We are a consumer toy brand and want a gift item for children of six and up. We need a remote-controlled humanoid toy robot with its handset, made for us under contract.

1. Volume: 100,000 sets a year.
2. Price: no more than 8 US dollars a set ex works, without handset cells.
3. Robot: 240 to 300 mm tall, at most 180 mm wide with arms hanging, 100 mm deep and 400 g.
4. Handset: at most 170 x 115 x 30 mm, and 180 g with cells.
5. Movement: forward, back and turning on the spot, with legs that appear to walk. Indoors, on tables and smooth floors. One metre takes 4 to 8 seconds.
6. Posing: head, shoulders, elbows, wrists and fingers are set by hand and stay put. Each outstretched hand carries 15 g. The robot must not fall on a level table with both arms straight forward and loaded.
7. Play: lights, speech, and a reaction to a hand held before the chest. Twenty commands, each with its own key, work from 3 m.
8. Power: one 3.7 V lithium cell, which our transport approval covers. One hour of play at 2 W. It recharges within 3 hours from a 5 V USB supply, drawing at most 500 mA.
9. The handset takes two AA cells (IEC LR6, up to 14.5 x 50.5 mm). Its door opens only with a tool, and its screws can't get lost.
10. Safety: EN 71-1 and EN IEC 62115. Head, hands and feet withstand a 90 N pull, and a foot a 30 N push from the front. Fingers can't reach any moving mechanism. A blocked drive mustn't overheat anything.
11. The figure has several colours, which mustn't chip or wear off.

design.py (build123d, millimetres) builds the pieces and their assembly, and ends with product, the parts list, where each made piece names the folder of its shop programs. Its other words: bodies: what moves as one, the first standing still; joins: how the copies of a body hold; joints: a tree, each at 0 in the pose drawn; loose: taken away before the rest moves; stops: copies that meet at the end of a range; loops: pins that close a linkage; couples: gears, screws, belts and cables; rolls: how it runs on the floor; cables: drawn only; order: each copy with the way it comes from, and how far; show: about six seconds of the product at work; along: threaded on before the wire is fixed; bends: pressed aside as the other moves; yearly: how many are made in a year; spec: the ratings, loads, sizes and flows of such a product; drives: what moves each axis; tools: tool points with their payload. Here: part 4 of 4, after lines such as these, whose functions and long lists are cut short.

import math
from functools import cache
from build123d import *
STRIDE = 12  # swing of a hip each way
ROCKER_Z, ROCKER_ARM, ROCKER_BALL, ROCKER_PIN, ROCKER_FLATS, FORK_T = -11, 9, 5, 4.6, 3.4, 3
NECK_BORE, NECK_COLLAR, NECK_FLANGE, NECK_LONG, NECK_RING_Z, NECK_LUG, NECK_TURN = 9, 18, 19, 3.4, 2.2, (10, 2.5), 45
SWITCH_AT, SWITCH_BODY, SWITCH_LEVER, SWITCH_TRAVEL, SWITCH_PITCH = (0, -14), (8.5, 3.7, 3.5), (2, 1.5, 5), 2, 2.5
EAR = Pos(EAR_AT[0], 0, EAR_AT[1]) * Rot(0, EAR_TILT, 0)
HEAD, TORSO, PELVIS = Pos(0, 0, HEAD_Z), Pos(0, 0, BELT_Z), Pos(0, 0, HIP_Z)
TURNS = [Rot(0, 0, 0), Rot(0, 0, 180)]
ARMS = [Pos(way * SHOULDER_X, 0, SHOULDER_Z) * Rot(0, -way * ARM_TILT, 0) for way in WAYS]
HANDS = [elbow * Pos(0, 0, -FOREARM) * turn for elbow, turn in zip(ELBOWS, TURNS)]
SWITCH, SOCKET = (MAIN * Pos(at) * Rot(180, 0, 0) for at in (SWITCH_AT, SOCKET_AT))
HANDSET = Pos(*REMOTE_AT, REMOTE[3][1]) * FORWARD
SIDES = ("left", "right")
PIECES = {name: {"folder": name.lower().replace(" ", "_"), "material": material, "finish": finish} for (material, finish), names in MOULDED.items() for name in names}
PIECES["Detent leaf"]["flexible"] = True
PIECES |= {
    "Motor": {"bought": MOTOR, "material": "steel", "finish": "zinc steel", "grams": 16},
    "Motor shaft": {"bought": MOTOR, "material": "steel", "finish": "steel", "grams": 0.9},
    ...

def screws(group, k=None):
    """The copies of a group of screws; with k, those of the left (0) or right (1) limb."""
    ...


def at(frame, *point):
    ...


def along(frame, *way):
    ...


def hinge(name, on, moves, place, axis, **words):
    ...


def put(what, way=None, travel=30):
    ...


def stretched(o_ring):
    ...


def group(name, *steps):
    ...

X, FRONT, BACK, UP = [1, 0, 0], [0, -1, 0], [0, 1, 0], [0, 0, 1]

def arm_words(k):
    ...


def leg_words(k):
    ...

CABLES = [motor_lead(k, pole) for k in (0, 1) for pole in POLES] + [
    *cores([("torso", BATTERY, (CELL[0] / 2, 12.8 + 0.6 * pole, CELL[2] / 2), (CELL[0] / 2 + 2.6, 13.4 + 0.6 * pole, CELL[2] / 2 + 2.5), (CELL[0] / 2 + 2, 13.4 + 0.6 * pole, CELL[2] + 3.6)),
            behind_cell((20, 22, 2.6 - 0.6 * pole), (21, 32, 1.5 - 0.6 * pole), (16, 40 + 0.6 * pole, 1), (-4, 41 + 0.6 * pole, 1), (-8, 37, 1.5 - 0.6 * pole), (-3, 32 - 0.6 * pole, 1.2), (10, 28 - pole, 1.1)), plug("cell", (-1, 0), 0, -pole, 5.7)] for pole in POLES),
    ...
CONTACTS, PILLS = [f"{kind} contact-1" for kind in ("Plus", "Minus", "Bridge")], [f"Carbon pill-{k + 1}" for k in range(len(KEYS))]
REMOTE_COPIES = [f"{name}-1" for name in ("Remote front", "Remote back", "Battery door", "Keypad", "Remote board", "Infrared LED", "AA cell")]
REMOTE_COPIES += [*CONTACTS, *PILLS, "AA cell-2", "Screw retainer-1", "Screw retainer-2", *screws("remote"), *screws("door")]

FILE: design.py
WALK = 120
LIMBS = [words(k) for words in (arm_words, leg_words) for k in (0, 1)]
walked = lambda mm: {"roll": mm, "remote set aside": mm}
gathered = lambda word: [item for limb in LIMBS for item in limb.get(word, [])]

product = {
    "name": "Remote-controlled humanoid toy robot with its infrared remote",
    "yearly": 100000,
    "pieces": PIECES,
    "bodies": {"torso": ["Torso front-1"], "head": ["Head front-1", "Head back-1", "Visor-1", "Chin-1", "Ear cap-1", "Ear cap-2", "Eye board-1", "Speaker-1", "Neck ring-1", *screws("eyes"), *screws("head")],
               "remote": REMOTE_COPIES, "rocker": ["Rocker-1"], "switch lever": ["Power switch lever-1"], **{name: parts for limb in LIMBS for name, parts in limb["bodies"].items()}},
    "joins": gathered("joins") + [[piece, "Torso front-1", "glue"] for piece in ("Chest plate-1", "Belly lens-1")] + [[piece, "Head front-1", "glue"] for piece in ("Visor-1", "Chin-1", "Ear cap-1", "Ear cap-2")]
    + [["Foam tape-1", piece, "glue"] for piece in ("Lithium cell-1", "Cell tray-1")] + [["Foam cushion-1", "Lithium cell-1", "glue"], ["Speaker-1", "Head back-1", "glue"]] + [[piece, "Main board-1", "solder"] for piece in ("Power switch-1", "Charging socket-1")]
    + [[f"Screw retainer-{n}", screw, "press"] for n, screw in enumerate(screws("door"), 1)]
    + [[contact, "Remote back-1", "snap"] for contact in CONTACTS] + [["Keypad-1", pill, "overmould"] for pill in PILLS],
    "joints": [hinge("neck", "torso", "head", at(HEAD, 0, 0, 0), UP, range=[-NECK_TURN, NECK_TURN], holds_by=["Neck ring-1", "Torso back-1"]),
               *gathered("joints"), hinge("rocker", "torso", "rocker", at(PELVIS, 0, 0, ROCKER_Z), UP),
               {"name": "power", "type": "slide", "on": "torso", "moves": "switch lever", "at": at(SWITCH, 0, 0, SWITCH_BODY[2]), "axis": X, "range": [0, SWITCH_TRAVEL]},
               {"name": "remote set aside", "type": "slide", "on": "torso", "moves": "remote", "at": at(HANDSET, 0, 0, 0), "axis": BACK, "range": [0, WALK], "loose": True}],
    "stops": gathered("stops") + [{"joint": "neck", "at": end, "between": ["Head back-1", "Torso back-1"]} for end in (-NECK_TURN, NECK_TURN)],
    "loops": gathered("loops"), "couples": gathered("couples"), "bends": gathered("bends"), "drives": gathered("drives"),
    "rolls": {"along": FRONT, "wheels": [[f"{side} {end} wheel", f"Tyre-{2 * k + i}"] for k, side in enumerate(SIDES) for i, end in ((1, "front"), (2, "rear"))]},
    # Rails: cell 3.7 V, 0.5 A in play and 1.3 A as both motors start, BT1, through a 1 A resettable fuse and an AO3401A (4 A), whose gate the power switch works.
    # Behind it lie the MX1508 (1.5 A a bridge), the PAM8302A and an MCP1700, whose 3.3 V, 0.1 A feed controller, sound memory and both small boards.
    # Charging socket 5 V, J4, through fuse and diode to a TP4057 set to 0.3 A. Remote: two AA cells, 3 V, 0.1 A.
    # Left and right motor (0.13 A gliding, 0.2 A at rated torque, 0.51 A stalled): bridges B and A, each through a resettable fuse that holds 0.2 A and trips at 0.4, J2 and J3, twin leads through hip and knee.
    # Eye LEDs and remote receiver: controller, J6. Speaker: PAM8302A, J5. These six cores pass the neck to one plug on the back of the eye board, into which the speaker plugs too.
    # Belly LED, gesture emitters and receiver: controller, J7, six cores.
    # The power switch cuts both drives; the remote's stop key ends any move.
    # Every lead comes with its plugs. All go into the main board while the back lies open, on the slack of their loops; the head's cores are laid in the open neck,
    # and plugged once the face is on. Each lead is drawn to its socket without the plug
    "cables": CABLES,
    "tools": [{"on": f"Hand peg half-{k + 1}", "at": at(HANDS[k], -10, 0, -20), "payload_kg": 0.015} for k in (0, 1)],
    "order": [
        *gathered("order"),
        group("rocker", put("Pivot sleeve-1"), put("Rocker-1", [0, 0, -1], 12)),
        group("hips", put("Right pelvis-1"), *(put(piece, X, 50) for piece in ("Hip stub-2", "Hip pin-1", "@rocker", "Hip stub-1", "Left pelvis-1")), put(screws("pelvis"), X), put("Rod pin-1", X, 65), *gathered("mounting")),
        group("main board", put("Main board-1"), put(["Power switch-1", "Power switch lever-1"], BACK, 10), put("Charging socket-1", BACK, 10)),
        group("cell", put("Cell tray-1"), put("Foam tape-1", FRONT, 10), put("Lithium cell-1", FRONT, 10), put("Foam cushion-1", FRONT, 10)),
        group("keys", put(PILLS), put("Keypad-1", FRONT, 10)),
        group("back", put("Torso back-1"), put("@main board", FRONT), put(screws("main"), FRONT)),
        group("face", put("Head front-1"), put("Chin-1", FRONT, 10), put("Visor-1", BACK), put("Eye board-1", BACK), put(screws("eyes"), BACK)),
        group("nape", put("Head back-1"), put("Speaker-1", FRONT)),
        group("door", put("Battery door-1"), put(screws("door"), BACK, 15), put(["Screw retainer-1", "Screw retainer-2"], FRONT, 10)),
        group("remote", put("Remote back-1"), put(CONTACTS, BACK), put("Infrared LED-1", FRONT, 15), put("Remote board-1", FRONT, 10), put("@keys", FRONT, 10),
              put("Remote front-1", FRONT, 15), put(screws("remote"), BACK), put(["AA cell-1", "AA cell-2"], BACK), put("@door", BACK, 15)),
        put("Torso front-1"), put("Chest plate-1", FRONT, 15), *(put(piece, BACK) for piece in ("Belly lens-1", "Sensor hood-1", "Sensor board-1", screws("sensor"), "@cell", screws("tray"), ["Detent leaf-1", "Detent leaf-2"])),
        *(put(part, BACK, 50) for part in ("@hips", "@left arm", "@right arm", "@back")), put(screws("torso"), BACK),
        stretched("Neck ring-1"), put("@face", FRONT), put("@nape", BACK), put(screws("head"), BACK), put("Ear cap-1", along(EAR, 1, 0, 0), 10), put("Ear cap-2", along(TURNS[1] * EAR, 1, 0, 0), 10),
        put("@remote", UP, 20)],
    "show": [{"move": {"power": SWITCH_TRAVEL}, "light": True, "seconds": 0.3},
             {"move": {**walked(WALK / 3), "left hip": STRIDE, "left shoulder": -30, "right shoulder": 30, "right elbow": 45}, "seconds": 0.8},
             {"move": {**walked(WALK * 2 / 3), "left hip": -STRIDE, "left shoulder": 30, "right shoulder": -30, "left elbow": 45, "right elbow": 0}, "seconds": 0.9},
             {"move": {**walked(WALK), "left hip": 0, "left shoulder": 90, "right shoulder": 90, "left elbow": 85, "right elbow": 85, "neck": 40}, "seconds": 1.2},
             {"move": {"left spread": 35, "right spread": 35, "left wrist": 90, "right wrist": 90, "left knuckle": 40, "right knuckle": 40, "neck": -40}, "seconds": 1.2},
             {"move": {**walked(0), "neck": 0, **{f"{side} {joint}": 0 for side in SIDES for joint in ("shoulder", "spread", "elbow", "wrist", "knuckle")}}, "seconds": 1.6}],
    "spec": {"grams": 348 + 150, "size": [None, None, 270], "volts": 3.7, "watts": 2, "run_hours": 1, "use": "toy",
             "loads": [{"on": piece, "newtons": 90, "way": way} for piece, way in (("Head back-1", UP), ("Hand peg half-1", along(ARMS[0], 0, 0, -1)), ("Left shin outer-1", [0, 0, -1]))]
             + [{"on": "Right gearbox case-1", "newtons": 30, "way": BACK}]}}
